**Programmable robot car kit for schools**

**Who and why**
- Pupils from about ten years up build it, program it and enter it in school contests. Teachers buy class sets.
- Middle-priced product; cost matters. 2,000 a year.

**What it must do**
- Follow a 20 mm dark line, read coloured marks, notice obstacles ahead and turn by a set angle.
- Reach 0.5 m/s on a flat table.
- Carry 200 g of pupils' builds, fixed at nose or tail, up a 5° ramp.
- Run 2 hours at an average of 5 W from a 7.4 V rechargeable pack.

**Limits**
- At most 190 mm long, 135 mm wide and 120 mm high, leads included.
- At most 600 g with its pack.
- Indoors, dry, 10 to 35 °C.
- Take a 50 N press of the hand anywhere on top.
- A held wheel, a reversed supply or two supplies at once must do no damage.

**Must fit**
- Plastic brick parts: 4.8 mm holes at 8 mm pitch, 7.8 mm thick.
- Metal beams: M4 screws at 8 mm pitch.
- Sensor plugs with four pins at 2.0 mm, servo plugs with three at 2.54 mm, plain motor plugs with two at 2.5 mm, encoder motor plugs with six at 2.0 mm.
- Packs with 5.5 × 2.1 mm barrel plugs or T plugs; USB-C for programming.
- Free ports for at least five more sensors, three servos and three motors.

**Building it**
- Plain hand tools, no soldering by pupils.

**Our shop**
- A small firm with its own assembly and test benches. Suppliers nearby do machining, moulding in plastic and rubber, printing, sheet and tube work, castings, finishing, circuit boards and cable sets.

## Design

**What the ramp and the payload ask**

I size the drive at the brief's limits: 600 g of robot and 200 g of load weigh 7.85 N. A 5° ramp takes 0.68 N of that, and I allow 5 % for rolling, 0.39 N. On 65 mm tyres the 1.08 N comes to 0.0175 N m at each of two wheels. A common 1:48 plastic gearmotor gives 0.02 N m lasting and 0.08 N m stalled, and turns at 200 rpm on 6 V, which is 0.68 m/s. The same motor geared 1:120 would climb better but run at 80 rpm, or 0.27 m/s, and miss the speed.

Four driven wheels would need no caster. But two more gearmotors add 66 g, and two more wheels with tyres about 40 g; less the caster's 16 g, my 555 g estimate becomes about 645 g. So I take two wheels and one bought ball caster, 74 mm ahead of the axle. The robot steers by the difference in wheel speeds.

**Keeping the nose down**

The worst load hangs on the tail, 51 mm behind the axle. I estimate the empty robot's centre of mass at 31 mm ahead of the axle and 46 mm up, to be checked on scales. With 200 g on the tail it moves to (555 × 31 − 200 × 51) / 755 = 9.3 mm ahead. A 5° ramp takes 46 × tan 5° = 4.0 mm of this, so the caster stays down.

That settles the battery's place. Over the axle, the 95 g pack would shift the empty centre back by 95 × 48.5 / 555 = 8.3 mm. The loaded robot would keep only 3.2 mm and lift its nose on the ramp. The pack therefore lies in the nose and reaches back between the motors.

**One folded sheet for everything that must line up**

The chassis holds motors, caster, pack and deck. Flat plates on spacers would need separate motor brackets. A moulded tray would need slides for the holes in both sides, much tooling for 2,000 a year. I fold one piece of 2 mm aluminium 5052: a top, two sides 90 mm apart outside, and a front wall whose lower end turns back as a tongue for the caster. With its four skids it takes eight bends at a 2 mm inside radius, with reliefs at the front corners. Holes are cut in the flat, except six drilled for four M4 clinch nuts and two M3 standoffs, which are pressed in after anodising.

The sides run on as ears and tails for metal beams. Each ear has eight M4 holes on a 16 mm circle, so opposite holes span two pitches. Each tail has two rows of three.

Each ear and tail also has a leg whose foot turns outward as a skid, to catch the robot when a hand tilts it. The skids are 14 mm wide and end just inside the tyres' outer sides. At the foot of a 5° ramp the front ones, 38 mm ahead of the caster, need 38 × tan 5° = 3.3 mm, and the rear ones, 54 mm behind the axle, 54 × tan 5° = 4.7 mm. They stand 5 and 6 mm above the floor; a ramp met more than about 20° askew rubs a front skid. With 57 N on its outer edge, 15 mm from the side's middle, a skid bears 57 × 15 / 9.3 = 92 MPa, about half of what the sheet yields at.

Brick pins need holes 7.8 mm deep, which sheet cannot give. A moulded ABS deck, 109 × 88 × 7.8 mm, brings 111 of them. Its window lets the leads up and leaves room over the battery strap.

**Wheels and shafts**

The ABS wheels are one brick module thick and carry 24 holes at 8 mm pitch. These have the deck's counterbores, 6 mm wide and 0.9 mm deep, at both ends; without them a snap pin would hold by friction only and its part would stand about 0.8 mm off. The gearmotors have steel output shafts, which cost more than nylon ones but bear a press of the hand. Flats on the shaft carry the torque and one M2.5 machine screw in its tapped end keeps the wheel on. The hub reaches 0.8 mm into the chassis side, which brings the wheel's middle to 9.3 mm from the gearbox's bearing collar. Natural rubber tyres stretch over the rims between two lips.

**Seeing the line and the wall**

Five reflex detectors stand at 10.5 mm pitch, so a 20 mm line under the row covers at least one. They end 10 mm above the floor. Their board shares the caster's two screws, so detector height follows the caster directly. A colour sensor, undrawn like the boards' other chips, sits between the detectors and the caster.

For obstacles I choose 40 kHz ultrasound over reflected infrared, whose reading changes with the wall's colour. The two 16 mm cans sit in a housing pinned to a post on the deck. They end 103 mm ahead of the axle and the ears 113 mm, so the ears meet a flat wall first. A gyro on the controller measures turns.

**Ports set the controller's size**

Eight sensor sockets at 7 mm pitch take 54 mm of one side. Two encoder sockets, four motor sockets and four servo headers take 79 mm of the front. That leads to a case of 80 × 110 mm, wider than the chassis, so it passes over the tyres. One module above the deck its floor would clear them by 2.6 mm. I raise it by two, on spacers and a moulded frame, which gives the sensor leads a way under it. The frame itself still clears the tyres by 2.6 mm.

Cover, base and frame are ABS mouldings held by four screws. At this volume moulding suits all the plastic parts: they repeat drafted brick holes, pins and bosses that printing would make slowly and less evenly.

**Power and faults**

Two 18650 cells give 7.4 V and 2 Ah. Each of the three supply sockets has its own Schottky diode, so a reversed supply does nothing and none feeds another. The 5 A main fuse carries six motors at 0.37 A and 1.6 A for the 5 V rail, 3.8 A in all. At 35 °C it holds about 5 × 3.5 / 4 = 4.4 A; a 4 A fuse would hold only about 3.5 A there and might open. The processor holds the wheel motors to 6 V mean; each motor channel limits current at 1 A and has a resettable fuse that holds 0.5 A. The power switch cuts every drive.

**Leads, building and service**

Two flat four-wire leads serve the ranger and the line board. Motor leads are tied under the chassis, so a tug does not reach the solder tabs. Every lead plugs into the controller.

The boards arrive soldered and the nuts and standoffs pressed in. Motors go in first, then line board and caster. The pack in its cradle slides in from the rear and is strapped. Deck, post, ranger and controller follow. Wheels come last before the plugs; they cover the motor screws. The pack charges in place once unplugged; opening the controller means lifting it off its pins to reach the screws below.

**Check against the brief**

- Size: met; 169 mm long, about 121 mm wide and 106 mm high over the lead loops.
- Mass: to be weighed on the first robot; the estimate of 555 g, skids and steel shafts included, leaves 45 g.
- Speed: met on paper while the motors get 6 V; 0.68 less 10 % for rolling under full load is 0.61 m/s. At the end of a charge it isn't shown: with 5 V left at the motors the same sum gives 0.51 m/s, too close for motors that vary. I must work out the voltage left there; if it is too low, the processor must stop the robot at a higher pack voltage, for which the run time has room.
- Payload and ramp: met on paper for a load centred on the beam holes; a tail load centred more than about 70 mm behind the axle lifts the nose on the ramp even at steady speed, and one beyond about 53 mm does so at 1 m/s². With the load on the ears' front holes the wheels carry 2.6 N on the ramp and must push about 1 N, a friction of 0.39, which clean rubber gives. A tail load on the ramp leaves room for only about 1.1 m/s² of acceleration.
- Run time: met with a new pack; 14.8 Wh / 5 W is 3.0 hours.
- 50 N press: caught by the skids on paper; strength to be tested. The case reaches 27 mm behind the axle, its sides ahead of the axle lie outside the line from wheel to caster, and the ranger stands ahead of the caster; without skids a press there would tip the robot. On a case side it tilts 5 / 68, or 4.2°, before a front skid lands. The case's edge, 90 mm up, then hangs about 4 mm outside the line from tyre to skid: 50 N × 4 mm = 200 N mm, against 5.4 N × 50 mm = 270 N mm from the robot's own weight. The tail's tip hangs about 7 mm behind its skid, 350 N mm against 5.4 N × 80 mm = 430 N mm, and the ears' tips less. At the case's edge over the axle, nearly all of the press reaches one wheel. With a loaded robot's weight, 57 N × 9.3 mm on a section modulus of 10 mm³ is about 53 MPa, close to the strength of a nylon shaft but only about a fifth of what mild steel yields at. The press is to be tested on the shafts in their plastic gearboxes, on the skids and on the ranger's pins.
- Line, colour, obstacles and turns: to be tested. The colour sensor has no hood; its lamp is switched so that room light can be subtracted.
- Reversed or double supply: met at the supply sockets by their diodes; USB-C together with the pack is open. Both can feed the 3.3 V regulator, so each needs a diode there, which isn't in the model yet; then it is to be tested.
- Held wheel: to be tested. Its motor's 1 A at 6 V mean draws about 0.8 A from the pack, so a fuse at the top of its tolerance opens only after the board warms. I must time it and measure the copper near the current-sensing resistors. The processor must also switch off a channel that stays at its limit, which it doesn't do yet.
- Brick and beam fit: met at the deck, though the controller covers most of its holes, on the wheels, whose counterbores take a snap pin's collar and lips as the deck's do, and for single beams at ears and tails.
- Plugs and free ports: met; six sensors, four servos and four motors remain, with barrel, T and USB-C sockets.
- Hand tools: met; screwdrivers, 2.5 mm key, 5.5 mm spanner and cutters for the cable ties.
- Indoor use: not shown at 35 °C with every port loaded. The 3.8 A stays below the 4.4 A that the main fuse holds in air of 35 °C, but the closed case is warmer inside. I must work out how warm, and what the fuse holds there; if that is too little, the processor must limit the motors' total current. This is to be tested in the warm case with a nearly empty pack, when the 5 V rail draws most, together with the supply diode and with the barrel socket and power switch, both rated 5 A.
- Cost: not costed; before release I need suppliers' prices for 2,000 a year and the buyer's target price.

Two trade-offs remain. A step from full reverse to full forward can push 0.16 N m / 0.0325 m = 4.9 N, or 8.9 m/s², while the nose lifts at about 6.6 m/s²; so the controller ramps speed changes at no more than 1 m/s². That is too near the 1.1 m/s² of a tail load on the ramp, which rests on my estimated centre of mass; the limit must be lowered to suit the measured one. The wheel motors have no encoders, so distance is judged by time.

design.py (build123d, millimetres) builds the pieces and their assembly, and ends with product, the parts list, where each made piece names the folder of its shop programs. Its other words: bodies: what moves as one, the first standing still; joins: how the copies of a body hold; joints: a tree, each at 0 in the pose drawn; holds_by: the pair that keeps a setting, or hand, or load; rolls: how it runs on the floor; cables: drawn only; order: each copy with the way it comes from, and how far; show: about six seconds of the product at work; along: threaded on before the wire is fixed; in_place: wound, tied or threaded where it sits; yearly: how many are made in a year; spec: the ratings, loads, sizes and flows of such a product; drives: what moves each axis. Part 1 of 2:

FILE: design.py
"""Two-wheel robot car. The nose points to -x, the robot's left side is -y, the axle stands over the origin."""

import math

from build123d import *


DRAFT, BORE_DRAFT = 1, 1.5
UP = (Align.CENTER, Align.CENTER, Align.MIN)
DOWN = (Align.CENTER, Align.CENTER, Align.MAX)

# Brick system: beam holes 4.8 on an 8 mm grid
PITCH = 8
MODULE = 7.8
BRICK_HOLE = 4.8
BRICK_CBORE, BRICK_CBORE_H = 6, 0.9
PIN_D, PIN_BORE, PIN_SLIT, PIN_SLIT_L = 4.7, 3.2, 1.2, 6.5
PIN_COLLAR, PIN_LIP, PIN_LIP_W, PIN_LIP_H, PIN_RAMP = 5.7, 5.5, 3.4, 0.6, 0.4  # the ramps bear on the bore's edges and leave no end play
SPACER_D, SPACER_BORE = 7.6, 5.9

# Chassis; heights are above the floor
SHEET, BEND_R = 2, 2
BEND_OUT = BEND_R + SHEET
CHASSIS_W, CHASSIS_TOP, CHASSIS_LOW = 90, 52, 20
TOP_FRONT, TOP_REAR = -83, 28
AXLE_Z = 32.5
EAR_X, EAR_D, EAR_BORE, EAR_CIRCLE, EAR_HOLES = -101, 24, 8, 16, 8
BEAM_HOLE = 4.3  # M4 clearance, ISO 273 fine
TAIL_END, TAIL_H, TAIL_ANGLE, TAIL_R = 55.5, 24.5, 22, 3
TAIL_HOLE_X, TAIL_HOLE_Z, TAIL_ROWS = 51, 44, 16
SKIDS = ((-105, 5), (47, 6))  # front and rear: their middle and their height, which clears the foot of a 5 degree ramp
SKID_W, SKID_Y, SKID_R, SKID_ROOT = 14, 59, 4, 35  # the legs run up into ears and tails
F_BAR = (-73, -57.3, 40.3)  # F-shaped opening: the bar's ends and height
F_LEGS = ((-65, 32), (-58.6, 31))  # its legs: x and lower end
F_W, F_R = 2.6, 0.9
HOOK_SLOT_L, HOOK_SLOT_W = 7, 4.5
HUB_HOLE, PEG_HOLE, M3_CLEAR = 11, 4.5, 3.4
WALL_W, WALL_LOW, WALL_R, RELIEF_D = 80, 30, 4, 2
WALL_HOLE_Y, WALL_HOLE_Z = 12, 39
TONGUE_W, TONGUE_END, TONGUE_Z, TONGUE_R = 38, -67, 21.6, 3
CASTER_X, CASTER_HOLES = -74, 26
CASTER_SCREWS = [(CASTER_X, side * CASTER_HOLES / 2) for side in (-1, 1)]
STANDOFF_D, STANDOFF_L, PUNCH_HOLE = 4.2, 5, 7  # M3 self-clinching standoffs, and the way for their punch through the top
OPENING_X, OPENING_L, OPENING_W = -50, 16, 18
SLOT_X, SLOT_L, SLOT_Y, SLOT_W = -25, 64.5, 24.5, 4.5
TIE_Y, TIE_SPAN, TIE_HOLE = 18.5, 7, 3.5  # for the motor leads' ties
CLINCH_HOLE, CLINCH_SHANK, CLINCH_D, CLINCH_H = 5.4, 0.9, 7.9, 2  # M4 self-clinching nuts
REAR_HOLE_X = 20
CRADLE_PEGS = [(-70, 0), (-22, -PITCH), (-22, PITCH)]

# Deck: columns count from the front, rows from the middle
DECK_FIRST, DECK_COLUMNS, DECK_ROWS = -77, 13, 5
DECK_FRONT, DECK_W, DECK_R = DECK_FIRST - MODULE / 2, 2 * DECK_ROWS * PITCH + MODULE, 3
DECK_FLOOR, DECK_WALL, DECK_RIB = 1.8, 1.1, 3.4
TROUGH_R, TROUGH_FLOOR_R = 1.2, 0.9  # the long pocket behind the last column: its corners and its floor
WINDOW_FIRST, WINDOW_LAST, WINDOW_ROWS = 3, 6, 3  # for the leads and over the strap
DECK_SCREW_CELLS = [(i, j) for i in (2, 11) for j in (-4, 4)]
DECK_CELLS = [(i, j) for i in range(DECK_COLUMNS) for j in range(-DECK_ROWS, DECK_ROWS + 1) if abs(j) > WINDOW_ROWS or not WINDOW_FIRST <= i <= WINDOW_LAST]
DECK_HOLES = [(i * PITCH, j * PITCH) for i, j in DECK_CELLS if (i, j) not in DECK_SCREW_CELLS]
DECK_SCREWS = [(DECK_FIRST + i * PITCH, j * PITCH) for i, j in DECK_SCREW_CELLS]
DECK_SEAT, DECK_HEAD_ROOM, M4_CLEAR = 3.5, 8.3, 4.5
DECK_TOP = CHASSIS_TOP + MODULE

# Wheel and tyre
TYRE_D, TYRE_W, TYRE_SHOULDER, TYRE_LIP_D, TYRE_LIP_R = 65, 12, 3.2, 56.4, 0.9
RIM_D, RIM_WALL, RIM_STRETCH = 58.6, 1.9, 1  # the tyre's seat is moulded under size
WHEEL_BACK = 49.2
WHEEL_TUBE, WHEEL_RIB, WHEEL_WEB = 7.6, 3, 1.8
WHEEL_CELLS = [(i, j) for i in range(-3, 4) for j in range(-3, 4) if 0 < abs(i) + abs(j) <= 3]
ARC_AT, ARC_R, ARC_W = 43.5, 23.4, 1.4  # four curved ribs
WHEEL_HUB_D, WHEEL_HUB_L, WHEEL_SEAT, WHEEL_CBORE, WHEEL_SCREW_HOLE = 8.6, 5, 4.4, 7, 2.7
WHEEL_TURN = 25

# TT gearmotor
GEARBOX_FRONT, GEARBOX_BACK, GEARBOX_W, GEARBOX_T = 11.3, -26.3, 22.5, 18.8
NECK_END, NECK_T, CAN_END, CAN_D, CAN_T = -37.5, 17, -51, 20.2, 15.1
SHAFT_D, SHAFT_FLAT, SHAFT_OUT, SHAFT_FIT = 5.4, 3.7, 9, 0.1
MOTOR_BOLT_X, MOTOR_BOLTS, MOTOR_PEG_X, MOTOR_HOOK_X, MOTOR_LUG_X = -20.5, 17.5, -11, -31.5, 14.3
MOTOR_TAB_X, MOTOR_TAB_Y = -49, 5.5
MOTOR_Y = CHASSIS_W / 2 - SHEET - GEARBOX_T

# Battery, cradle, strap and caster; the pack lies in the nose, where its weight keeps the caster down
CELL_D, PACK_L, PACK_X, PACK_Z = 18.5, 68, -48.5, 35.5
PACK_REAR = PACK_X + PACK_L / 2
CRADLE_WALL, CRADLE_SKIRT, CRADLE_SIDE_PLAY, CRADLE_END_PLAY, CRADLE_R = 1.4, 4, 0.3, 0.4, 1.9
CRADLE_L, CRADLE_W = PACK_L + 2 * (CRADLE_END_PLAY + CRADLE_WALL), 2 * (CELL_D + CRADLE_SIDE_PLAY + CRADLE_WALL)
CRADLE_BOSS, PEG_D, PEG_H, PEG_BORE, NOTCH_W, NOTCH_H, NOTCH_DRAFT = 5.6, 3.9, 1.8, 1.8, 6, 6.5, 5
STRAP_X, STRAP_W, STRAP_T = -33.5, 16, 1.2
BALL_D, CASTER_H, CASTER_CUP, CASTER_RIM, CASTER_FLANGE = 15, 17, 18.5, 4.5, 3

# Controller; places are from the middle of its case, heights from its rim
HUB_X = -13
CARRIER_Z = DECK_TOP + MODULE
HUB_Z = CARRIER_Z + MODULE
HUB_L, HUB_W, HUB_R, HUB_WALL = 80, 110, 3.5, 1.8
LEDGE_H, LEDGE_CHAMFER = 14, 1.2
LID_FRONT, LID_W, LID_H, LID_CORNER, LID_CHAMFER, LID_BLEND = -25, 71, 27, 4, 2.5, 0.8
KERB_H, KERB_EDGE = 16, 51.5  # the raised far edge
STEP_REAR, STEP_EDGE, STEP_CORNER = -23.5, 42.6, 3  # where it widens to a step at the servo headers
HUB_SCREWS = [(x, y) for x in (-32, 32) for y in (-48, 48)]
HUB_PINS = [(x, y) for x in (-32, 32) for y in (-40, 40)]
BOSS_D, PILOT_D, SCREW_CLEAR, HEAD_ROOM, HEAD_SEAT = 4.6, 1.75, 2.6, 4.8, 3.8  # for tapping screws 2.2
BAR_W, BAR_H, CARRIER_BOSS, BOSS_LINK = 3, 6, 7.9, 4
RAIL_W, RAIL_H, RAIL_Y = 7, 3, 46  # low, so that a sensor plug passes over them
SPIGOT_D, SPIGOT_H, SPIGOT_FIT = 4.8, 1, 0.4
BASE_GAP, BASE_RIM, BASE_RIM_H, BASE_BOSS_D, BASE_POST_D = 0.2, 1.2, 3.6, 6.4, 2.6
BASE_POSTS = [(0, -37), (-24, -21), (-24, 3), (-24, 28), (0, 34), (22, 14)]
VENT_L, VENT_W, VENT_PITCH, VENTS = 26, 2, 5, 7
PCB = 1.6
BOARD_L, BOARD_W, BOARD_R, BOARD_Z, BOARD_HOLE = 75.4, 105.4, 2, 5.4, 2.6
BOARD_TOP = BOARD_Z + PCB
WINDOW_GAP = 0.3

# Sockets: size across the pin row, along it, height, pins, pitch, drill, and how far the row stands from the body's middle toward the key
SENSOR_SOCKET = (5.1, 10.2, 8.1, 4, 2, 0.8, -0.35)  # Grove, HY 2.0
MOTOR_SOCKET = (5.8, 7.4, 7, 2, 2.5, 1, 0.5)  # JST XH
ENCODER_SOCKET = (4.5, 13.9, 6, 6, 2, 0.8, 0.55)  # JST PH
SERVO_HEADER = (2.5, 7.6, 8.5, 3, 2.54, 1, 0)  # 0.1 inch header
SUPPLY_SOCKET = (9.7, 9.8, 10.9, 2, 3.96, 1.7, 0.35)  # JST VH, shrouded, which shares no plug with the motor ports
SUPPLY_PEG, SUPPLY_PEG_HOLE = (3.75, 3.48), 1.45  # its locating peg
T_SOCKET = (8, 13, 7, 2, 6, 2.4, 0)  # T plug
SENSOR_KEY, MOTOR_KEY, ENCODER_KEY, SERVO_KEY, SUPPLY_KEY, T_KEY, LINE_KEY = 0, -90, 180, -90, 180, 0, 90  # the way that each key looks, from +x
SOCKET_WALL, SOCKET_FLOOR, SOCKET_KEY, LEAD_L, PLUG_H, PLUG_GRIP = 0.8, 1.6, 0.45, 3, 8.2, 0.06
PORT_PITCH, PORT_Y, FRONT_X = 7, -44.3, -30.5
SENSOR_PORTS = [((k - 3.5) * PORT_PITCH, PORT_Y) for k in range(8)]  # A0, A1, three digital, three I2C
RANGER_PORT, LINE_PORT = SENSOR_PORTS[2], SENSOR_PORTS[5]
MOTOR_PORTS = [(FRONT_X, -k * PORT_PITCH) for k in range(4)]
ENCODER_PORTS = [(FRONT_X, 12), (FRONT_X, -31.9)]
SERVO_PITCH = 5
SERVO_PORTS = [(FRONT_X, 38.5 - k * SERVO_PITCH) for k in range(4)]
LIGHTS, LIGHT_D = [(-32, -41.4), (32, -41.4)], 2.9
LIGHT_PLAY, LIGHT_FOOT, LIGHT_ROOM = 0.2, 4.6, (3.6, 1.5)
TOGGLE_AT, TOGGLE_BUSH, TOGGLE_PIVOT, TOGGLE_LEVER, TOGGLE_THROW, TOGGLE_PINS = (-17, 46), 4.6, 8, 5.8, 24, 5.08
BUTTONS, BUTTON_D, BUTTON_H, BUTTON_PINS = [(-9.5, 46), (0, 46)], 3.5, 8, (6.5, 4.5)  # mode and reset
SUPPLY_AT, T_AT = (10.3, 44), (21, 44.6)
JACK_AT, JACK_AXIS, JACK_FRONT, JACK_HOLE = (24, 24), 6.5, 13.7, 7  # 5.5 x 2.1 barrel socket
JACK_TABS = [(0, 0, 90), (6, 0, 90), (3, 4.7, 0)]  # place and turn of its terminals
INLET_DIODES, DIODE_PINS, DIODE_HOLE = [(25.2, 16.3, 0), (17, 25.3, 90), (18.3, 19.4, -90)], 5.08, 1.6  # DO-201AD, upright under the lid: place and turn
USB_AT, USB_SIZE, USB_WINDOW = (34.3, 39), (7.3, 8.9, 3.2), (12.9, 7, 0.5)  # USB-C
BARREL_L, GRIP_D, GRIP_L, BOOT_L = 11.5, 9.5, 10.2, 15

# Ranger; the housing's outline is from the cans' middle
POST_H, POST_SOCKETS = 3 * MODULE, (MODULE / 2, MODULE / 2 + PITCH)
POST_BLOCK, POST_BORE, POST_POCKET, POST_POCKET_H = 10, 5.6, (5.4, 6), 6.5
POST_PINS, FOOT_D = [(x, side * PITCH) for x in (0, PITCH) for side in (-1, 1)], 7.6  # two feet reach one column back
RANGER_Z, CAN_SPACING, SONAR_D, SONAR_L, SONAR_PINS = 67.5, 21, 16, 12.3, 10
RANGER_HALF = [(0, 14.8), (20.5, 16.3), (24, 10.5), (24, -7.5), (17, -12)]
RANGER_DEPTH, RANGER_WALL, RANGER_R, RANGER_DRAFT = 11, 1.5, 2.5, 1.5
RANGER_SEAT, RANGER_GAP = 7.9, 0.25
RANGER_RIBS, RANGER_RIB = [(x, y) for x in (-15, 15) for y in (-9.3, 13.2)], (1.1, 3.4)
HOOK_V, HOOK_W, HOOK_BARB, HOOK_WINDOW, HOOK_PLAY = 1.5, 6, 0.8, 2.6, 0.2
RANGER_SOCKET_V, RANGER_PINS_V = 7.4, 8.8  # the socket's back, and its pins

# Line board; places are from the middle of its two screws
LINE_FRONT, LINE_STEP, LINE_W, LINE_NECK, LINE_R = -35.5, -17, 55, 28, 1.5
LINE_SHOULDER, LINE_REAR = -6, 19
EYES = [(-29, k * 10.5) for k in range(-2, 3)]
EYE_SIZE, EYE_PINS, EYE_CLIPS, EYE_KEY, EYE_CORNER = (10.2, 5.8, 7), (5.5, 2.54), 3.8, (4.65, -2.45), 1.65  # TCRT5000
TEACH_AT = (-22, 25.2)
LINE_SOCKET_AT, COLOUR_AT = (12, 23.5), (-18.5, 0)  # the socket beside the pack; the colour sensor between detectors and caster

WIRE_D, MOTOR_WIRE_D, PACK_LEAD_D = 1.2, 1.3, 3
TIE_W, TIE_T, TIE_HEAD = 2.5, 1, (5, 4.7, 3.6)


# ---------------------------------------------------------------- shared features

def lean(height, angle=DRAFT):
    return height * math.tan(math.radians(angle))


def tube(d, height, angle=DRAFT, mode=Mode.ADD):
    """A drafted boss that stands on the current places."""
    Cone(d / 2, d / 2 - lean(height, angle), height, align=UP, mode=mode)


def bore(d, depth, angle=BORE_DRAFT):
    """A drafted hole that widens from the current places along their z."""
    Cone(d / 2, d / 2 + lean(depth, angle), depth, align=UP, mode=Mode.SUBTRACT)


def brick_holes(places, far=BRICK_CBORE):
    """Beam holes, one module long, narrowest in the middle and counterbored at both ends, from each place along its z."""
    land = MODULE / 2 - BRICK_CBORE_H
    for turn, wide in ((180, BRICK_CBORE), (0, far)):
        halves = [place * Location((0, 0, MODULE / 2), (turn, 0, 0)) for place in places]
        with Locations(*halves):
            bore(BRICK_HOLE, land)
        with Locations(*[half * Pos(0, 0, land) for half in halves]):
            bore(wide - 2 * lean(BRICK_CBORE_H, BORE_DRAFT), BRICK_CBORE_H)


def around(places, dx, dy):
    return [(x + a * dx / 2, y + b * dy / 2) for x, y in places for a in ((-1, 1) if dx else (0,)) for b in ((-1, 1) if dy else (0,))]


def pin_row(socket):
    """Where a socket's pins stand along its row."""
    count, pitch = socket[3:5]
    return [(k - (count - 1) / 2) * pitch for k in range(count)]


def pin_place(at, socket, key, along=0):
    """A point of the pin row of a socket whose body stands at that place."""
    return tuple((Pos(*at) * Rot(0, 0, key) * Pos(socket[6], along)).position)[:2]


# ---------------------------------------------------------------- chassis

def tail_z(x):
    return TAIL_HOLE_Z + lean(x - TAIL_HOLE_X, TAIL_ANGLE)


def flange_sketch():
    """A side flange below its bend, as x and height."""
    start, ear_z = CHASSIS_TOP - BEND_OUT, CHASSIS_LOW + EAR_D / 2
    knee = TAIL_HOLE_X - (TAIL_HOLE_Z - TAIL_H / 2 - CHASSIS_LOW) / lean(1, TAIL_ANGLE)
    step = PITCH * math.cos(math.radians(TAIL_ANGLE))
    with BuildSketch() as flange:
        with BuildLine():
            Polyline((EAR_X, CHASSIS_LOW), (knee, CHASSIS_LOW), (TAIL_END, tail_z(TAIL_END) - TAIL_H / 2), (TAIL_END, tail_z(TAIL_END) + TAIL_H / 2),
                     (TOP_REAR, tail_z(TOP_REAR) + TAIL_H / 2), (TOP_REAR, start), (TOP_FRONT, start), (TOP_FRONT, CHASSIS_LOW + EAR_D), (EAR_X, CHASSIS_LOW + EAR_D))
            ThreePointArc((EAR_X, CHASSIS_LOW + EAR_D), (EAR_X - EAR_D / 2, ear_z), (EAR_X, CHASSIS_LOW))
        make_face()
        fillet(flange.vertices().group_by(Axis.X)[-1], TAIL_R)
        for x, low in SKIDS:
            with Locations((x, (low + BEND_OUT + SKID_ROOT) / 2)):
                Rectangle(SKID_W, SKID_ROOT - low - BEND_OUT)
        with Locations((EAR_X, ear_z)):
            Circle(EAR_BORE / 2, mode=Mode.SUBTRACT)
            with PolarLocations(EAR_CIRCLE / 2, EAR_HOLES):
                Circle(BEAM_HOLE / 2, mode=Mode.SUBTRACT)
        with Locations(*[(x, tail_z(x) + side * TAIL_ROWS / 2) for x in (TAIL_HOLE_X - k * step for k in range(3)) for side in (-1, 1)]):
            Circle(BEAM_HOLE / 2, mode=Mode.SUBTRACT)
        with Locations((TAIL_HOLE_X - step, tail_z(TAIL_HOLE_X - step))):
            SlotCenterToCenter(2 * PITCH, BEAM_HOLE, rotation=TAIL_ANGLE, mode=Mode.SUBTRACT)
        front, rear, height = F_BAR
        with Locations(((front + rear) / 2, height)):
            RectangleRounded(rear - front, F_W, F_R, mode=Mode.SUBTRACT)
        for x, low in F_LEGS:
            with Locations((x, (low + height + F_W / 2) / 2)):
                RectangleRounded(F_W, height + F_W / 2 - low, F_R, mode=Mode.SUBTRACT)
        with Locations((MOTOR_HOOK_X, AXLE_Z)):
            SlotOverall(HOOK_SLOT_L, HOOK_SLOT_W, mode=Mode.SUBTRACT)
        for x, z, d in ((0, 0, HUB_HOLE), (MOTOR_PEG_X, 0, PEG_HOLE), (MOTOR_BOLT_X, MOTOR_BOLTS / 2, M3_CLEAR), (MOTOR_BOLT_X, -MOTOR_BOLTS / 2, M3_CLEAR)):
            with Locations((x, AXLE_Z + z)):
                Circle(d / 2, mode=Mode.SUBTRACT)  # for the gearmotor
    return flange.sketch


def top_sketch():
    """The top between its bends, without the drilled holes."""
    with BuildSketch() as top:
        with Locations(((TOP_FRONT + TOP_REAR) / 2, 0)):
            Rectangle(TOP_REAR - TOP_FRONT, CHASSIS_W - 2 * BEND_OUT)
        with Locations((OPENING_X, 0)):
            RectangleRounded(OPENING_L, OPENING_W, SHEET, mode=Mode.SUBTRACT)
        with Locations((SLOT_X, SLOT_Y), (SLOT_X, -SLOT_Y)):
            SlotOverall(SLOT_L, SLOT_W, mode=Mode.SUBTRACT)
        with Locations(*[(REAR_HOLE_X, k * PITCH) for k in (-1, 0, 1)], *CRADLE_PEGS):
            Circle(BEAM_HOLE / 2, mode=Mode.SUBTRACT)
        with Locations(*around([(OPENING_X, 0)], TIE_SPAN, 2 * TIE_Y)):
            Circle(TIE_HOLE / 2, mode=Mode.SUBTRACT)
        with Locations(*CASTER_SCREWS):
            Circle(PUNCH_HOLE / 2, mode=Mode.SUBTRACT)
    return top.sketch


def wall_sketch():
    """The front wall between its bends, as y and height."""
    start, end = CHASSIS_TOP - BEND_OUT, TONGUE_Z + BEND_OUT
    with BuildSketch() as wall:
        with Locations((0, (start + WALL_LOW) / 2)):
            Rectangle(WALL_W, start - WALL_LOW)
        fillet(wall.vertices().group_by(Axis.Y)[0], WALL_R)
        with Locations((0, (WALL_LOW + end) / 2)):
            Rectangle(TONGUE_W, WALL_LOW - end)
        with Locations((WALL_HOLE_Y, WALL_HOLE_Z), (-WALL_HOLE_Y, WALL_HOLE_Z)):
            Circle(BEAM_HOLE / 2, mode=Mode.SUBTRACT)
    return wall.sketch


def tongue_sketch():
    with BuildSketch() as tongue:
        with Locations(((TOP_FRONT + TONGUE_END) / 2, 0)):
            Rectangle(TONGUE_END - TOP_FRONT, TONGUE_W)
        fillet(tongue.vertices().group_by(Axis.X)[-1], TONGUE_R)
    return tongue.sketch


def skid_sketch(x):
    """The left and right skids at x, outside their bends."""
    with BuildSketch() as skids:
        with Locations((x, 0)):
            RectangleRounded(SKID_W, 2 * SKID_Y, SKID_R)
            Rectangle(2 * SKID_W, CHASSIS_W + 2 * BEND_R, mode=Mode.SUBTRACT)
    return skids.sketch


def bend_sketch(centre, sx, sy):
    """The quarter ring of a bend, on the side of its centre that the signs give."""
    with BuildSketch() as ring:
        with Locations(centre):
            Circle(BEND_OUT)
            Circle(BEND_R, mode=Mode.SUBTRACT)
            with Locations((sx * BEND_OUT / 2, sy * BEND_OUT / 2)):
                Rectangle(BEND_OUT, BEND_OUT, mode=Mode.INTERSECT)
    return ring.sketch


def make_chassis():
    start = CHASSIS_TOP - BEND_OUT
    with BuildPart() as chassis:
        extrude(Plane.XY.offset(CHASSIS_TOP - SHEET) * top_sketch(), SHEET, dir=(0, 0, 1))
        for side in (-1, 1):
            extrude(Plane.YZ.offset(TOP_FRONT) * bend_sketch((side * (CHASSIS_W / 2 - BEND_OUT), start), side, 1), TOP_REAR - TOP_FRONT, dir=(1, 0, 0))
            extrude(Plane.XZ.offset(-side * CHASSIS_W / 2) * flange_sketch(), SHEET, dir=(0, -side, 0))
        extrude(Plane.XZ * bend_sketch((TOP_FRONT, start), -1, 1), WALL_W / 2, both=True)
        extrude(Plane.YZ.offset(TOP_FRONT - BEND_OUT) * wall_sketch(), SHEET, dir=(1, 0, 0))
        extrude(Plane.XZ * bend_sketch((TOP_FRONT, TONGUE_Z + BEND_OUT), -1, -1), TONGUE_W / 2, both=True)
        extrude(Plane.XY.offset(TONGUE_Z) * tongue_sketch(), SHEET, dir=(0, 0, 1))
        for x, low in SKIDS:
            for side in (-1, 1):
                extrude(Plane.YZ.offset(x - SKID_W / 2) * bend_sketch((side * (CHASSIS_W / 2 + BEND_R), low + BEND_OUT), -side, -1), SKID_W, dir=(1, 0, 0))
            extrude(Plane.XY.offset(low) * skid_sketch(x), SHEET, dir=(0, 0, 1))
        with Locations(*[(TOP_FRONT, side * (CHASSIS_W / 2 - BEND_OUT - RELIEF_D / 2), CHASSIS_TOP) for side in (-1, 1)]):
            Cylinder(RELIEF_D / 2, BEND_OUT, align=DOWN, mode=Mode.SUBTRACT)  # corner reliefs
        with Locations(*[(x, y, CHASSIS_TOP) for x, y in DECK_SCREWS]):
            Cylinder(CLINCH_HOLE / 2, SHEET, align=DOWN, mode=Mode.SUBTRACT)
        with Locations(*[(x, y, TONGUE_Z) for x, y in CASTER_SCREWS]):
            Cylinder(STANDOFF_D / 2, SHEET, align=UP, mode=Mode.SUBTRACT)
    return chassis.part


# ---------------------------------------------------------------- pack cradle

def cradle_body(inset):
    """The cradle's outside, or with a wall's inset its room."""
    top = CELL_D / 2 + CRADLE_WALL - inset
    with BuildPart() as body:
        with BuildSketch(Plane.XY.offset(-CRADLE_SKIRT)):
            Rectangle(CRADLE_L - 2 * inset, CRADLE_W - 2 * inset)
        extrude(amount=CRADLE_SKIRT + top, taper=DRAFT)
        fillet(body.edges().filter_by(Axis.X).group_by(Axis.Z)[-1], top)
        ends = body.faces().sort_by(Axis.X)
        fillet([edge for end in (ends[0], ends[-1]) for edge in end.edges().sort_by(Axis.Z)[1:]], CRADLE_R - inset)
    return body.part


def lead_notch(length):
    """Where the pack's lead leaves through the rear wall."""
    with BuildPart() as notch:
        with BuildSketch(Plane.YZ.offset(PACK_L / 2)) as section:
            with Locations((0, -CRADLE_SKIRT)):
                Trapezoid(NOTCH_W, NOTCH_H, 90 - NOTCH_DRAFT, align=(Align.CENTER, Align.MIN))
            fillet(section.vertices().group_by(Axis.Y)[-1], PACK_LEAD_D / 2)
        extrude(amount=length)
    return notch.part


def make_cradle():
    """A hood over the pack, whose middle is its origin. It stops the cells at both ends and keeps them off the motor screws; its bosses leave the leads a way under the chassis."""
    top = CHASSIS_TOP - SHEET - PACK_Z
    with BuildPart() as cradle:
        add(cradle_body(0))
        with Locations(*[(x - PACK_X, y, CELL_D / 2) for x, y in CRADLE_PEGS]):
            tube(CRADLE_BOSS, top - CELL_D / 2)
            with Locations((0, 0, top - CELL_D / 2)):
                tube(PEG_D, PEG_H)
        chamfer(cradle.edges().group_by(Axis.Z)[-1], 0.4)
        add(cradle_body(CRADLE_WALL), mode=Mode.SUBTRACT)
        with Locations(*[Pos(x - PACK_X, y, top + PEG_H) * Rot(180, 0, 0) for x, y in CRADLE_PEGS]):
            bore(PEG_BORE, top + PEG_H, 3 * DRAFT)
        add(lead_notch(2 * CRADLE_WALL), mode=Mode.SUBTRACT)
    return cradle.part


# ---------------------------------------------------------------- deck

def deck_outline(inset):
    """The deck's face with its window; the origin lies in the middle of the first column."""
    front, rear = DECK_FRONT - DECK_FIRST, TOP_REAR - DECK_FIRST
    with BuildSketch() as outline:
        with Locations(((front + rear) / 2, 0)):
            RectangleRounded(rear - front - 2 * inset, DECK_W - 2 * inset, DECK_R - inset)
        with Locations(((WINDOW_FIRST + WINDOW_LAST) / 2 * PITCH, 0)):
            RectangleRounded((WINDOW_LAST - WINDOW_FIRST + 2) * PITCH - MODULE + 2 * inset, (2 * WINDOW_ROWS + 2) * PITCH - MODULE + 2 * inset, 1 + inset, mode=Mode.SUBTRACT)
    return outline.sketch


def deck_trough():
    """The long pocket between the last column of tubes and the rear wall."""
    last = (DECK_COLUMNS - 1) * PITCH
    with BuildPart() as trough:
        with BuildSketch(Plane.XY.offset(MODULE)):
            add(deck_outline(DECK_WALL))
            split(bisect_by=Plane.YZ.offset(last + DECK_RIB / 2))
            with Locations((last, 0)), GridLocations(0, PITCH, 1, 2 * DECK_ROWS + 1):
                Circle(MODULE / 2, mode=Mode.SUBTRACT)
            offset(amount=-TROUGH_R)
            offset(amount=TROUGH_R)
        extrude(amount=DECK_FLOOR - MODULE, taper=DRAFT)
        fillet(trough.faces().sort_by(Axis.Z)[0].edges(), TROUGH_FLOOR_R)
    return trough.part


def make_deck():
    with BuildSketch() as pockets:  # between the tubes and their ribs
        add(deck_outline(DECK_WALL))
        split(bisect_by=Plane.YZ.offset((DECK_COLUMNS - 1) * PITCH), keep=Keep.BOTTOM)
        with Locations(*[(i * PITCH, j * PITCH) for i, j in DECK_CELLS]):
            Circle(MODULE / 2, mode=Mode.SUBTRACT)
        with Locations(*[(i * PITCH, 0) for i in range(DECK_COLUMNS)]):
            Rectangle(DECK_RIB, DECK_W, mode=Mode.SUBTRACT)
        with Locations(*[((DECK_COLUMNS - 1) * PITCH / 2, j * PITCH) for j in range(-DECK_ROWS, DECK_ROWS + 1)]):
            Rectangle(DECK_COLUMNS * PITCH, DECK_RIB, mode=Mode.SUBTRACT)
    with BuildPart() as deck:
        top = (Plane.XY.offset(MODULE) * deck_outline(0)).face()
        extrude(Face(top.outer_wire()), MODULE, dir=(0, 0, -1), taper=DRAFT)
        extrude(Face(top.inner_wires()[0]), MODULE, dir=(0, 0, -1), taper=DRAFT, mode=Mode.SUBTRACT)
        extrude([Pos(0, 0, MODULE) * f for f in pockets.faces() if f.area > 1.5], MODULE - DECK_FLOOR, dir=(0, 0, -1), taper=DRAFT, mode=Mode.SUBTRACT)
        add(deck_trough(), mode=Mode.SUBTRACT)
        brick_holes([Pos(*at) for at in DECK_HOLES])
        with Locations(*[(i * PITCH, j * PITCH, DECK_SEAT) for i, j in DECK_SCREW_CELLS]):
            Cone(DECK_HEAD_ROOM / 2 - lean(MODULE - DECK_SEAT), DECK_HEAD_ROOM / 2, MODULE - DECK_SEAT, align=UP, mode=Mode.SUBTRACT)
            Cylinder(M4_CLEAR / 2, DECK_SEAT, align=DOWN, mode=Mode.SUBTRACT)
    return deck.part


# ---------------------------------------------------------------- wheel and tyre

def make_wheel():
    """Its back lies on z = 0, its face looks to +z."""
    depth, floor = (MODULE - WHEEL_WEB) / 2, CHASSIS_W / 2 - SHEET + SHAFT_OUT - WHEEL_BACK
    with BuildSketch() as pockets:
        Circle(RIM_D / 2 - RIM_WALL)
        with Locations(*[(i * PITCH, j * PITCH) for i, j in WHEEL_CELLS]):
            Circle(WHEEL_TUBE / 2, mode=Mode.SUBTRACT)
        Circle(WHEEL_HUB_D / 2 + 0.2, mode=Mode.SUBTRACT)
        for turn in (0, 90):
            with Locations(*[Rot(0, 0, turn) * Pos((i + 0.5) * PITCH, j * PITCH) for i in range(-3, 3) for j in range(-2, 3) if abs(i + 0.5) + abs(j) < 3]):
                Rectangle(PITCH, WHEEL_RIB, mode=Mode.SUBTRACT)
        with BuildSketch(mode=Mode.SUBTRACT):
            with PolarLocations(ARC_AT, 4, 45):
                Circle(ARC_R + ARC_W / 2)
                Circle(ARC_R - ARC_W / 2, mode=Mode.SUBTRACT)
    faces = [f if f.area < 15 else offset(offset(f, -0.6), 0.6).face() for f in pockets.faces() if f.area > 2]
    with BuildPart() as wheel:
        with BuildSketch(Plane.XZ):
            edge = RIM_D / 2 - lean(MODULE / 2)
            Polygon((0, -WHEEL_HUB_L), (WHEEL_HUB_D / 2 - lean(WHEEL_HUB_L), -WHEEL_HUB_L), (WHEEL_HUB_D / 2, 0), (edge, 0), (RIM_D / 2, MODULE / 2), (edge, MODULE), (0, MODULE), align=None)
        revolve(axis=Axis.Z)
        extrude(faces, depth, dir=(0, 0, 1), taper=DRAFT, mode=Mode.SUBTRACT)
        extrude([Pos(0, 0, MODULE) * f for f in faces], depth, dir=(0, 0, -1), taper=DRAFT, mode=Mode.SUBTRACT)
        brick_holes([Pos(i * PITCH, j * PITCH) for i, j in WHEEL_CELLS])
        with BuildSketch(Plane.XY.offset(floor)):  # for the TT gearmotor's shaft, 5.4 with flats 3.7 apart
            Circle((SHAFT_D + SHAFT_FIT) / 2)
            Rectangle(SHAFT_FLAT + SHAFT_FIT, 2 * SHAFT_D, mode=Mode.INTERSECT)
        extrude(amount=-floor - WHEEL_HUB_L, taper=-0.6 * DRAFT, mode=Mode.SUBTRACT)
        chamfer(wheel.faces().sort_by(Axis.Z)[0].inner_wires()[0].edges(), 0.3)
        with Locations((0, 0, WHEEL_SEAT)):
            Cone(WHEEL_CBORE / 2 - lean(MODULE - WHEEL_SEAT, 3), WHEEL_CBORE / 2, MODULE - WHEEL_SEAT, align=UP, mode=Mode.SUBTRACT)
            Cylinder(WHEEL_SCREW_HOLE / 2, WHEEL_SEAT, align=DOWN, mode=Mode.SUBTRACT)
    return wheel.part


def make_tyre():
    """A channel whose lips close round the rim; its middle plane is z = 0."""
    with BuildPart() as tyre:
        with BuildSketch(Plane.XZ) as section:
            with Locations(((TYRE_D + TYRE_LIP_D) / 4, 0)):
                Rectangle((TYRE_D - TYRE_LIP_D) / 2, TYRE_W)
            fillet(section.vertices().group_by(Axis.X)[0], TYRE_LIP_R)
            fillet(section.vertices().group_by(Axis.X)[-1], TYRE_SHOULDER)
            with Locations(((RIM_D - RIM_STRETCH) / 2, 0)):
                Rectangle(RIM_WALL, MODULE, align=(Align.MAX, Align.CENTER), mode=Mode.SUBTRACT)
        revolve(axis=Axis.Z)  # the seat as moulded, the tread as it runs: stretching lifts it by half a millimetre
    return tyre.part


# ---------------------------------------------------------------- controller case

def case_sketch(inset):
    with BuildSketch() as outline:
        RectangleRounded(HUB_L - 2 * inset, HUB_W - 2 * inset, max(HUB_R - inset, 0.5))
    return outline.sketch


def lid_sketch(inset):
    with BuildSketch() as outline:
        with Locations(((LID_FRONT + HUB_L / 2) / 2, 0)):
            Rectangle(HUB_L / 2 - LID_FRONT - 2 * inset, LID_W - 2 * inset)
        chamfer(outline.vertices(), LID_CORNER - 0.6 * inset)
    return outline.sketch


def kerb_sketch(inset):
    """The raised far edge with its step, drawn past the case's sides. It is hollow under the step only."""
    corner, rear, edge = STEP_CORNER - 0.6 * inset, STEP_REAR - inset, STEP_EDGE + inset
    far = [(rear, HUB_W)] if inset else [(rear, KERB_EDGE), (HUB_L, KERB_EDGE), (HUB_L, HUB_W)]
    with BuildSketch() as outline:
        Polygon((-HUB_L, edge), (rear - corner, edge), (rear, edge + corner), *far, (-HUB_L, HUB_W), align=None)
    return outline.sketch


def case_block(outline, height, edge, inset):
    with BuildPart() as block:
        extrude(outline(inset), height - inset, dir=(0, 0, 1), taper=DRAFT)
        if edge > inset:
            chamfer(block.faces().sort_by(Axis.Z)[-1].edges(), edge - 0.6 * inset)
    return block.part


def case_body(inset):
    """Ledge, raised far edge and lid as one body: the cover's outside, or with a wall's inset its room."""
    with BuildPart() as body:
        add(case_block(case_sketch, KERB_H, LEDGE_CHAMFER, inset))
        add(case_block(kerb_sketch, KERB_H, LEDGE_CHAMFER, inset), mode=Mode.INTERSECT)
        add(case_block(case_sketch, LEDGE_H, LEDGE_CHAMFER, inset))
        add(case_block(lid_sketch, LID_H, LID_CHAMFER, inset))
    return body.part


def roof_over(x, y):
    """The underside of the cover over a place beside the lid."""
    return (KERB_H if x < STEP_REAR and y > STEP_EDGE else LEDGE_H) - HUB_WALL


def window_sketch():
    """The openings in the ledges."""
    gap = 2 * WINDOW_GAP
    with BuildSketch() as windows:
        with Locations(*SENSOR_PORTS):
            Rectangle(SENSOR_SOCKET[0] + gap, SENSOR_SOCKET[1] + gap)
        with Locations(*MOTOR_PORTS):
            Rectangle(MOTOR_SOCKET[1] + gap, PORT_PITCH + gap)
        with Locations(*ENCODER_PORTS):
            Rectangle(ENCODER_SOCKET[0] + gap, ENCODER_SOCKET[1] + gap)
        with Locations(*SERVO_PORTS):
            Rectangle(SERVO_HEADER[1] + gap + WINDOW_GAP, SERVO_HEADER[0] + gap + WINDOW_GAP)
        with Locations(*LIGHTS):
            Circle((LIGHT_D + LIGHT_PLAY) / 2)
        with Locations(TOGGLE_AT):
            Circle(TOGGLE_BUSH / 2 + WINDOW_GAP)
        with Locations(*BUTTONS):
            Circle(BUTTON_D / 2 + WINDOW_GAP)
        for at, socket in ((SUPPLY_AT, SUPPLY_SOCKET), (T_AT, T_SOCKET)):
            with Locations(at):
                Rectangle(socket[0] + gap, socket[1] + gap)
    return windows.sketch


def rear_window_sketch():
    """The openings in the rear wall, as y and height."""
    with BuildSketch() as windows:
        with Locations((JACK_AT[1], BOARD_TOP + JACK_AXIS)):
            Circle(JACK_HOLE / 2)
        with Locations((USB_AT[1], BOARD_TOP + USB_SIZE[2] / 2)):
            RectangleRounded(*USB_WINDOW)  # takes the largest grip of the USB Type-C standard, 12.35 x 6.5
    return windows.sketch


def lid_blend():
    """The bevel round the lid's foot, which runs out at the rear wall."""
    with BuildPart() as blend:
        extrude(Plane.XY.offset(LEDGE_H) * lid_sketch(lean(LEDGE_H) - LID_BLEND), 1.5 * LID_BLEND, dir=(0, 0, 1), taper=45)
        split(bisect_by=Plane.YZ.offset(HUB_L / 2 - LID_CORNER / 2), keep=Keep.BOTTOM)
    return blend.part


def make_cover():
    """Its rim lies on z = 0."""
    with BuildPart() as cover:
        add(case_body(0))
        add(lid_blend())
        add(case_body(HUB_WALL), mode=Mode.SUBTRACT)
        for x, y in HUB_SCREWS:  # bosses
            roof = roof_over(x, y)
            with Locations((x, y, BOARD_TOP)):
                Cone(BOSS_D / 2 - lean(roof - BOARD_TOP), BOSS_D / 2, roof - BOARD_TOP, align=UP)
                Cylinder(PILOT_D / 2, roof - BOARD_TOP + 0.5, align=UP, mode=Mode.SUBTRACT)
        extrude(Plane.XY.offset(LEDGE_H) * window_sketch(), HUB_WALL, dir=(0, 0, -1), mode=Mode.SUBTRACT)
        extrude(Plane.YZ.offset(HUB_L / 2) * rear_window_sketch(), HUB_WALL + 0.5, dir=(-1, 0, 0), mode=Mode.SUBTRACT)
    return cover.part


def make_base():
    """The floor of the case, inside the cover's rim."""
    with BuildPart() as base:
        extrude(case_sketch(HUB_WALL + BASE_GAP), BASE_RIM_H, dir=(0, 0, 1), taper=DRAFT)
        extrude(Plane.XY.offset(BASE_RIM_H) * case_sketch(HUB_WALL + BASE_GAP + BASE_RIM), BASE_RIM_H - HUB_WALL, dir=(0, 0, -1), taper=DRAFT, mode=Mode.SUBTRACT)
        with Locations(*BASE_POSTS):
            tube(BASE_POST_D, BOARD_Z)
        with Locations(*HUB_SCREWS):
            tube(BASE_BOSS_D, BOARD_Z)
            Cylinder(SCREW_CLEAR / 2, BOARD_Z, align=UP, mode=Mode.SUBTRACT)
            Cylinder((SPIGOT_D + SPIGOT_FIT) / 2, SPIGOT_H + SPIGOT_FIT / 2, align=UP, mode=Mode.SUBTRACT)
        with BuildSketch():
            with GridLocations(0, VENT_PITCH, 1, VENTS):
                SlotOverall(VENT_L, VENT_W)
        extrude(amount=HUB_WALL, mode=Mode.SUBTRACT)
    return base.part


def make_carrier():
    """The white frame between the brick pins and the controller."""
    (x, y), (_, pin_y) = HUB_SCREWS[-1], HUB_PINS[-1]
    with BuildPart() as carrier:
        for places, length, width, height in (([(0, RAIL_Y), (0, -RAIL_Y)], 2 * x, RAIL_W, RAIL_H), ([(x, 0), (-x, 0)], BAR_W, 2 * pin_y, BAR_H),
                                              ([(a * x, b * (y + pin_y) / 2) for a in (-1, 1) for b in (-1, 1)], BOSS_LINK, y - pin_y, MODULE)):
            with BuildSketch():
                with Locations(*places):
                    Rectangle(length, width)
            extrude(amount=height, taper=DRAFT)
        with Locations(*HUB_SCREWS, *HUB_PINS):
            tube(CARRIER_BOSS, MODULE, DRAFT / 2)
        with Locations(*[(a, b, MODULE) for a, b in HUB_SCREWS]):
            tube(SPIGOT_D, SPIGOT_H, BORE_DRAFT)
        with Locations(*HUB_SCREWS):
            bore(SCREW_CLEAR, MODULE + SPIGOT_H, DRAFT)
            tube(HEAD_ROOM, HEAD_SEAT, mode=Mode.SUBTRACT)
        brick_holes([Pos(*at) for at in HUB_PINS])
    return carrier.part


# ---------------------------------------------------------------- ranger post and housing

def make_post():
    """Stands on z = 0 over four deck holes; its cross holes carry the ranger."""
    with BuildPart() as post:
        with BuildSketch():  # feet
            for side in (-1, 1):
                with Locations((0, side * PITCH)):
                    Polygon((0, -MODULE / 2), (PITCH, -FOOT_D / 2), (PITCH, FOOT_D / 2), (0, MODULE / 2), align=None)
                with Locations((PITCH, side * PITCH)):
                    Circle(FOOT_D / 2)
        extrude(amount=MODULE)
        split(bisect_by=Plane((0, 0, MODULE), z_dir=(lean(1), 0, 1)), keep=Keep.BOTTOM)
        for way in (-1, 1):
            with BuildSketch(Plane.YZ):
                Rectangle(POST_BLOCK, POST_H, align=(Align.CENTER, Align.MIN))
            extrude(amount=way * MODULE / 2, taper=DRAFT / 2)
        with Locations((0, PITCH), (0, -PITCH)):
            Cylinder(MODULE / 2, POST_H, align=UP)
        brick_holes([Pos(-MODULE / 2, 0, z) * Rot(0, 90, 0) for z in POST_SOCKETS])
        brick_holes([Pos(*at) for at in POST_PINS], POST_BORE)
        with Locations((0, PITCH, MODULE), (0, -PITCH, MODULE)):
            bore(POST_BORE, POST_H - MODULE, DRAFT / 2)
        with BuildSketch(Plane.XY.offset(POST_H)):
            RectangleRounded(*POST_POCKET, 0.6)
        extrude(amount=-POST_POCKET_H, taper=DRAFT, mode=Mode.SUBTRACT)
    return post.part


def ranger_sketch(inset):
    """The housing's outline at its open front."""
    with BuildSketch() as outline:
        Polygon(*RANGER_HALF[::-1], *[(-x, y) for x, y in RANGER_HALF[1:]], align=None)
        fillet(outline.vertices(), RANGER_R)
        if inset:
            offset(amount=-inset)
    return outline.sketch


def ranger_body(inset):
    with BuildPart() as body:
        extrude(Plane.XY.offset(RANGER_DEPTH) * ranger_sketch(inset), RANGER_DEPTH - inset, dir=(0, 0, -1), taper=RANGER_DRAFT)
    return body.part


HOOK_AT, HOOK_CATCH = RANGER_HALF[2][0] - RANGER_WALL, RANGER_SEAT + PCB + HOOK_PLAY
RANGER_SOCKETS = [(0, DECK_TOP + z - RANGER_Z) for z in POST_SOCKETS]


def hook_windows():
    """The room behind each barb, open through the back."""
    with BuildPart() as windows:
        for z, out, less in ((0, 0.2, 0), (HOOK_CATCH, 0.05, lean(HOOK_CATCH, 3))):
            with BuildSketch(Plane.XY.offset(z)):
                with Locations((HOOK_AT + out, HOOK_V)):
                    Rectangle(HOOK_WINDOW - less, HOOK_W + 1.4 - 2 * less, align=(Align.MAX, Align.CENTER))
        loft()
        mirror(about=Plane.YZ)
    return windows.part


def socket_notch():
    """Where the board's socket passes over the rim."""
    with BuildPart() as notch:
        with Locations((0, RANGER_HALF[0][1], RANGER_SEAT + PCB - 0.1)):
            Box(SENSOR_SOCKET[1] + 1, 6, 2, align=UP)
    return notch.part


def make_ranger_housing():
    """Its back lies on z = 0, and it opens to +z."""
    with BuildPart() as housing:
        add(ranger_body(0))
        chamfer(housing.faces().sort_by(Axis.Z)[0].edges(), 0.4)
        add(ranger_body(RANGER_WALL), mode=Mode.SUBTRACT)
        with Locations(*RANGER_SOCKETS):
            tube(CARRIER_BOSS, MODULE, DRAFT / 2)
        with Locations((0, sum(y for _, y in RANGER_SOCKETS) / 2)):
            Box(BOSS_LINK, PITCH, MODULE, align=UP)
        brick_holes([Pos(*at) for at in RANGER_SOCKETS])
        with BuildSketch(Plane.XY.offset(RANGER_WALL)):  # ribs under the board
            with Locations(*RANGER_RIBS):
                Rectangle(*RANGER_RIB)
        extrude(amount=RANGER_SEAT - RANGER_WALL, taper=DRAFT / 2)
        with BuildSketch(Plane.XZ.offset(-HOOK_V)):  # barbs that hold the board
            Polygon((HOOK_AT - HOOK_BARB, HOOK_CATCH), (HOOK_AT + 0.5, HOOK_CATCH), (HOOK_AT + 0.5, RANGER_DEPTH), (HOOK_AT, RANGER_DEPTH), (HOOK_AT - HOOK_BARB, HOOK_CATCH + 0.3), align=None)
            mirror(about=Plane.YZ)
        extrude(amount=HOOK_W / 2, both=True)
        add(hook_windows(), mode=Mode.SUBTRACT)
        add(socket_notch(), mode=Mode.SUBTRACT)
    return housing.part


# ---------------------------------------------------------------- boards

def drill(holes):
    """Through holes in a board's sketch: places and their diameter."""
    for places, d in holes:
        with Locations(*places):
            Circle(d / 2, mode=Mode.SUBTRACT)


def pin_holes(ports, socket, key):
    return [pin_place(at, socket, key, along) for at in ports for along in pin_row(socket)], socket[5]


def controller_outline():
    with BuildSketch() as outline:
        RectangleRounded(BOARD_L, BOARD_W, BOARD_R)
    return outline.sketch


def make_controller_board():
    with BuildPart() as board:
        with BuildSketch():
            add(controller_outline())
            drill([(HUB_SCREWS, BOARD_HOLE), pin_holes(SENSOR_PORTS, SENSOR_SOCKET, SENSOR_KEY), pin_holes(MOTOR_PORTS, MOTOR_SOCKET, MOTOR_KEY),
                   pin_holes(ENCODER_PORTS, ENCODER_SOCKET, ENCODER_KEY), pin_holes(SERVO_PORTS, SERVO_HEADER, SERVO_KEY), pin_holes([SUPPLY_AT], SUPPLY_SOCKET, SUPPLY_KEY),
                   pin_holes([T_AT], T_SOCKET, T_KEY), (around([TOGGLE_AT], 0, TOGGLE_PINS), 1.2), (around(BUTTONS, *BUTTON_PINS), 1.1)])
            with Locations(Pos(*SUPPLY_AT) * Rot(0, 0, SUPPLY_KEY) * Pos(*SUPPLY_PEG)):
                Circle(SUPPLY_PEG_HOLE / 2, mode=Mode.SUBTRACT)
            with Locations(*[Pos(x, y) * Rot(0, 0, turn) * Pos(along, 0) for x, y, turn in INLET_DIODES for along in (0, DIODE_PINS)]):
                Circle(DIODE_HOLE / 2, mode=Mode.SUBTRACT)
            for x, y, turn in JACK_TABS:
                with Locations((JACK_AT[0] + x, JACK_AT[1] + y)):
                    SlotOverall(3, 1, rotation=turn, mode=Mode.SUBTRACT)
        extrude(amount=PCB)
    return board.part


def line_outline():
    half = [(LINE_REAR, LINE_W / 2), (LINE_SHOULDER, LINE_W / 2), (LINE_SHOULDER, LINE_NECK / 2), (LINE_STEP, LINE_NECK / 2), (LINE_STEP, LINE_W / 2), (LINE_FRONT, LINE_W / 2)]
    with BuildSketch() as outline:
        Polygon(*half, *[(x, -y) for x, y in half[::-1]], align=None)
        fillet(outline.vertices(), LINE_R)
    return outline.sketch


def make_line_board():
    with BuildPart() as board:
        with BuildSketch():
            add(line_outline())
            drill([(around([(0, 0)], 0, CASTER_HOLES), 3.2), (around(EYES, *EYE_PINS), 1), (around(EYES, 0, EYE_CLIPS), 2.5),
                   ([(x + EYE_KEY[0], y + EYE_KEY[1]) for x, y in EYES], 1), pin_holes([LINE_SOCKET_AT], SENSOR_SOCKET, LINE_KEY)])
        extrude(amount=PCB)
    return board.part


def ranger_outline():
    with BuildSketch() as outline:
        add(ranger_sketch(RANGER_WALL + RANGER_GAP))
    return outline.sketch


SONARS = around([(0, 0)], CAN_SPACING, 0)


def make_ranger_board():
    with BuildPart() as board:
        with BuildSketch():
            add(ranger_outline())
            drill([(around(SONARS, 0, SONAR_PINS), 1.2), ([(x, RANGER_PINS_V) for x in pin_row(SENSOR_SOCKET)], SENSOR_SOCKET[5])])
        extrude(amount=PCB)
    return board.part


# ---------------------------------------------------------------- bought: drive

def make_gearbox():
    """Its inner side lies on z = 0; the shaft is the z axis, and the can lies at -x."""
    with BuildPart() as box:
        with Locations(((GEARBOX_FRONT + GEARBOX_BACK) / 2, 0)):
            Box(GEARBOX_FRONT - GEARBOX_BACK, GEARBOX_W, GEARBOX_T, align=UP)
        fillet(box.edges().filter_by(Axis.Z).group_by(Axis.X)[-1], 5)
        with BuildSketch(Plane.YZ.offset(GEARBOX_BACK)):  # neck round the can
            with Locations((0, GEARBOX_T / 2)):
                Circle(GEARBOX_W / 2 - 0.1)
                Rectangle(GEARBOX_W, NECK_T, mode=Mode.INTERSECT)
                add(can_sketch(), mode=Mode.SUBTRACT)
        extrude(amount=NECK_END - GEARBOX_BACK)
        with Locations((MOTOR_HOOK_X, 0, (GEARBOX_T + NECK_T) / 2), (MOTOR_HOOK_X, 0, (GEARBOX_T - NECK_T) / 2 - 2.2)):
            Box(2.6, 3.2, 2.2, align=UP)  # hooks for the strap
        with BuildSketch(Plane.XY.offset(GEARBOX_T / 2)):  # front lug
            with Locations((MOTOR_LUG_X - 2, 0)):
                SlotCenterToCenter(4, 5.4)
            with Locations((MOTOR_LUG_X, 0)):
                Circle(1.5, mode=Mode.SUBTRACT)
        extrude(amount=1.5, both=True)
        with Locations((0, 0, GEARBOX_T)):
            Cylinder(3.6, 0.8, align=UP)  # bearing collar
        with Locations((MOTOR_PEG_X, 0, GEARBOX_T)):
            Cylinder(2, 2, align=UP)  # locating peg
        with Locations(*around([(MOTOR_BOLT_X, 0)], 0, MOTOR_BOLTS)):
            Cylinder(1.55, GEARBOX_T, align=UP, mode=Mode.SUBTRACT)
        with Locations((0, 0, 1)):
            Cylinder(SHAFT_D / 2 + 0.05, GEARBOX_T, align=UP, mode=Mode.SUBTRACT)
        with Locations((0, 0, GEARBOX_T - 5)):
            Cylinder(9.6, 3.4, align=UP, mode=Mode.SUBTRACT)  # room of the output gear
    return box.part

def can_sketch():
    with BuildSketch() as section:
        Circle(CAN_D / 2)
        Rectangle(CAN_D, CAN_T, mode=Mode.INTERSECT)
    return section.sketch


def make_motor_can():
    with BuildPart() as can:
        with BuildSketch(Plane.YZ.offset(GEARBOX_BACK)):
            with Locations((0, GEARBOX_T / 2)):
                add(can_sketch())
        extrude(amount=CAN_END - GEARBOX_BACK)
        with Locations(Location((CAN_END, 0, GEARBOX_T / 2), (0, -90, 0))):
            Cylinder(3.9, 1.2, align=UP)  # rear bearing
        with Locations(*[(MOTOR_TAB_X, y, (GEARBOX_T - CAN_T) / 2) for y in (-MOTOR_TAB_Y, MOTOR_TAB_Y)]):
            Box(0.4, 2, 2, align=DOWN)  # solder tabs
    return can.part


def make_motor_strap():
    end, front = CAN_END - 1.2, MOTOR_HOOK_X + 3.5
    with BuildPart() as strap:
        with BuildSketch(Plane.XZ):
            with Locations((front, GEARBOX_T / 2)):
                Rectangle(front - end + 0.8, NECK_T + 1.6, align=(Align.MAX, Align.CENTER))
                Rectangle(front - end, NECK_T, align=(Align.MAX, Align.CENTER), mode=Mode.SUBTRACT)
        extrude(amount=3.5, both=True)
        with Locations((MOTOR_HOOK_X, 0)):
            Box(2.6, 3.4, GEARBOX_T, align=UP, mode=Mode.SUBTRACT)
    return strap.part


def make_motor_shaft():
    with BuildPart() as shaft:
        with Locations((0, 0, 1.1)):
            Cylinder(SHAFT_D / 2, GEARBOX_T - 0.3, align=UP)
        with Locations((0, 0, GEARBOX_T - 4.9)):
            Cylinder(9.3, 3.2, align=UP)
        with BuildSketch(Plane.XY.offset(GEARBOX_T)):
            Circle(SHAFT_D / 2)
            Rectangle(SHAFT_FLAT, SHAFT_D, mode=Mode.INTERSECT)
        extrude(amount=SHAFT_OUT)
        with Locations((0, 0, GEARBOX_T + SHAFT_OUT)):
            Cylinder(1.25, 7.5, align=DOWN, mode=Mode.SUBTRACT)  # tapped M2.5
    return shaft.part


def make_caster_housing():
    """Its flange's top lies on z = 0."""
    with BuildPart() as housing:
        with BuildSketch():
            SlotCenterToCenter(CASTER_HOLES, 8)
        extrude(amount=-CASTER_FLANGE)
        Cylinder(CASTER_CUP / 2, CASTER_H - CASTER_RIM, align=DOWN)
        chamfer(housing.faces().sort_by(Axis.Z)[0].edges(), 1.5)
        with Locations((0, 0, BALL_D / 2 - CASTER_H)):
            Sphere(BALL_D / 2 + 0.05, mode=Mode.SUBTRACT)
        with Locations(*around([(0, 0)], CASTER_HOLES, 0)):
            Cylinder(M3_CLEAR / 2, CASTER_FLANGE, align=DOWN, mode=Mode.SUBTRACT)
    return housing.part


def make_caster_ball():
    with BuildPart() as ball:
        Sphere(BALL_D / 2)
    return ball.part


def make_battery():
    """Two 18650 cells side by side in a sleeve; its rear end lies on x = 0."""
    with BuildPart() as pack:
        with BuildSketch(Plane.YZ):
            SlotCenterToCenter(CELL_D, CELL_D)
        extrude(amount=-PACK_L)
        fillet(pack.edges().filter_by(Axis.X, reverse=True), 1)
    return pack.part


def make_battery_strap():
    """Closed round the pack, its cradle and the chassis between its slots; its origin lies on the pack's long axis."""
    top, edge, cell = CHASSIS_TOP - PACK_Z, SLOT_Y - SLOT_W / 2, CELL_D / 2
    rim = Vector(CRADLE_W / 2 - cell, -CRADLE_SKIRT)  # from the cell's axis
    meets = Vector(cell, 0) + (rim.normalized() * cell).rotate(Axis.Z, -math.degrees(math.acos(cell / rim.length)))
    with BuildPart() as strap:
        with BuildSketch(Plane.YZ):
            with BuildLine():
                Polyline((0, top), (edge, top), (edge, top - SHEET), (CRADLE_W / 2, -CRADLE_SKIRT), meets)
                RadiusArc(meets, (cell, -cell), cell)
                Line((cell, -cell), (0, -cell))
                mirror(about=Plane.YZ)
            inside = make_face()
            offset(amount=STRAP_T)
            add(inside, mode=Mode.SUBTRACT)
        extrude(amount=STRAP_W / 2, both=True)
    return strap.part


# ---------------------------------------------------------------- bought: electric parts, each standing on its board at z = 0, pin rows along y, keys toward +x

def pins(socket, top):
    with Locations(*[(socket[6], y, -LEAD_L) for y in pin_row(socket)]):
        Cylinder(socket[5] / 2 - 0.1, LEAD_L + top, align=UP)


def socket_shell(socket):
    """A shroud with its key slot."""
    across, along, height = socket[:3]
    with BuildPart() as shell:
        Box(across, along, height, align=UP)
        with Locations((0, 0, SOCKET_FLOOR)):
            Box(across - 2 * SOCKET_WALL, along - 2 * SOCKET_WALL, height, align=UP, mode=Mode.SUBTRACT)
        with Locations((across / 2, 0, SOCKET_FLOOR + 1)):
            Box(across, SOCKET_KEY * along, height, align=UP, mode=Mode.SUBTRACT)
    return shell.part


def make_socket(socket):
    with BuildPart() as body:
        add(socket_shell(socket))
        pins(socket, socket[2] - 1.5)
    return body.part


def make_supply_socket():
    with BuildPart() as body:
        add(make_socket(SUPPLY_SOCKET))
        with Locations(SUPPLY_PEG):
            Cylinder(SUPPLY_PEG_HOLE / 2 - 0.1, PCB, align=DOWN)
    return body.part


def make_angled_socket():
    """Lies on its board and opens to +y; its pins' row is the x axis."""
    across, back = SENSOR_SOCKET[0], RANGER_SOCKET_V - RANGER_PINS_V
    with BuildPart() as body:
        with Locations(Plane((0, back, across / 2), (0, 0, 1), (0, 1, 0)).location):
            add(socket_shell(SENSOR_SOCKET))
        with Locations(*[(x, 0) for x in pin_row(SENSOR_SOCKET)]):
            Cylinder(SENSOR_SOCKET[5] / 2 - 0.1, LEAD_L, align=DOWN)
    return body.part


def make_plug(socket):
    """Seated in its socket."""
    across, along = socket[0] - 2 * SOCKET_WALL + PLUG_GRIP, socket[1] - 2 * SOCKET_WALL + PLUG_GRIP
    with BuildPart() as plug:
        with Locations((0, 0, SOCKET_FLOOR)):
            Box(across, along, PLUG_H, align=UP)
        with Locations((across / 2, 0, SOCKET_FLOOR + 1.2)):
            Box(2 * SOCKET_WALL - 0.2, SOCKET_KEY * socket[1] - 0.3, PLUG_H - 1.2, align=UP)  # key
        with Locations((0, 0, SOCKET_FLOOR + PLUG_H)):
            Box(across, socket[1] - 0.2, 0.8, align=DOWN)  # finger grip
        with Locations(*[(socket[6], y) for y in pin_row(socket)]):
            Cylinder(socket[5] / 2 - 0.1, socket[2] - 1, align=UP, mode=Mode.SUBTRACT)
    return plug.part


def make_servo_header():
    with BuildPart() as header:
        Box(*SERVO_HEADER[:2], 2.5, align=UP)
        pins(SERVO_HEADER, SERVO_HEADER[2])
    return header.part
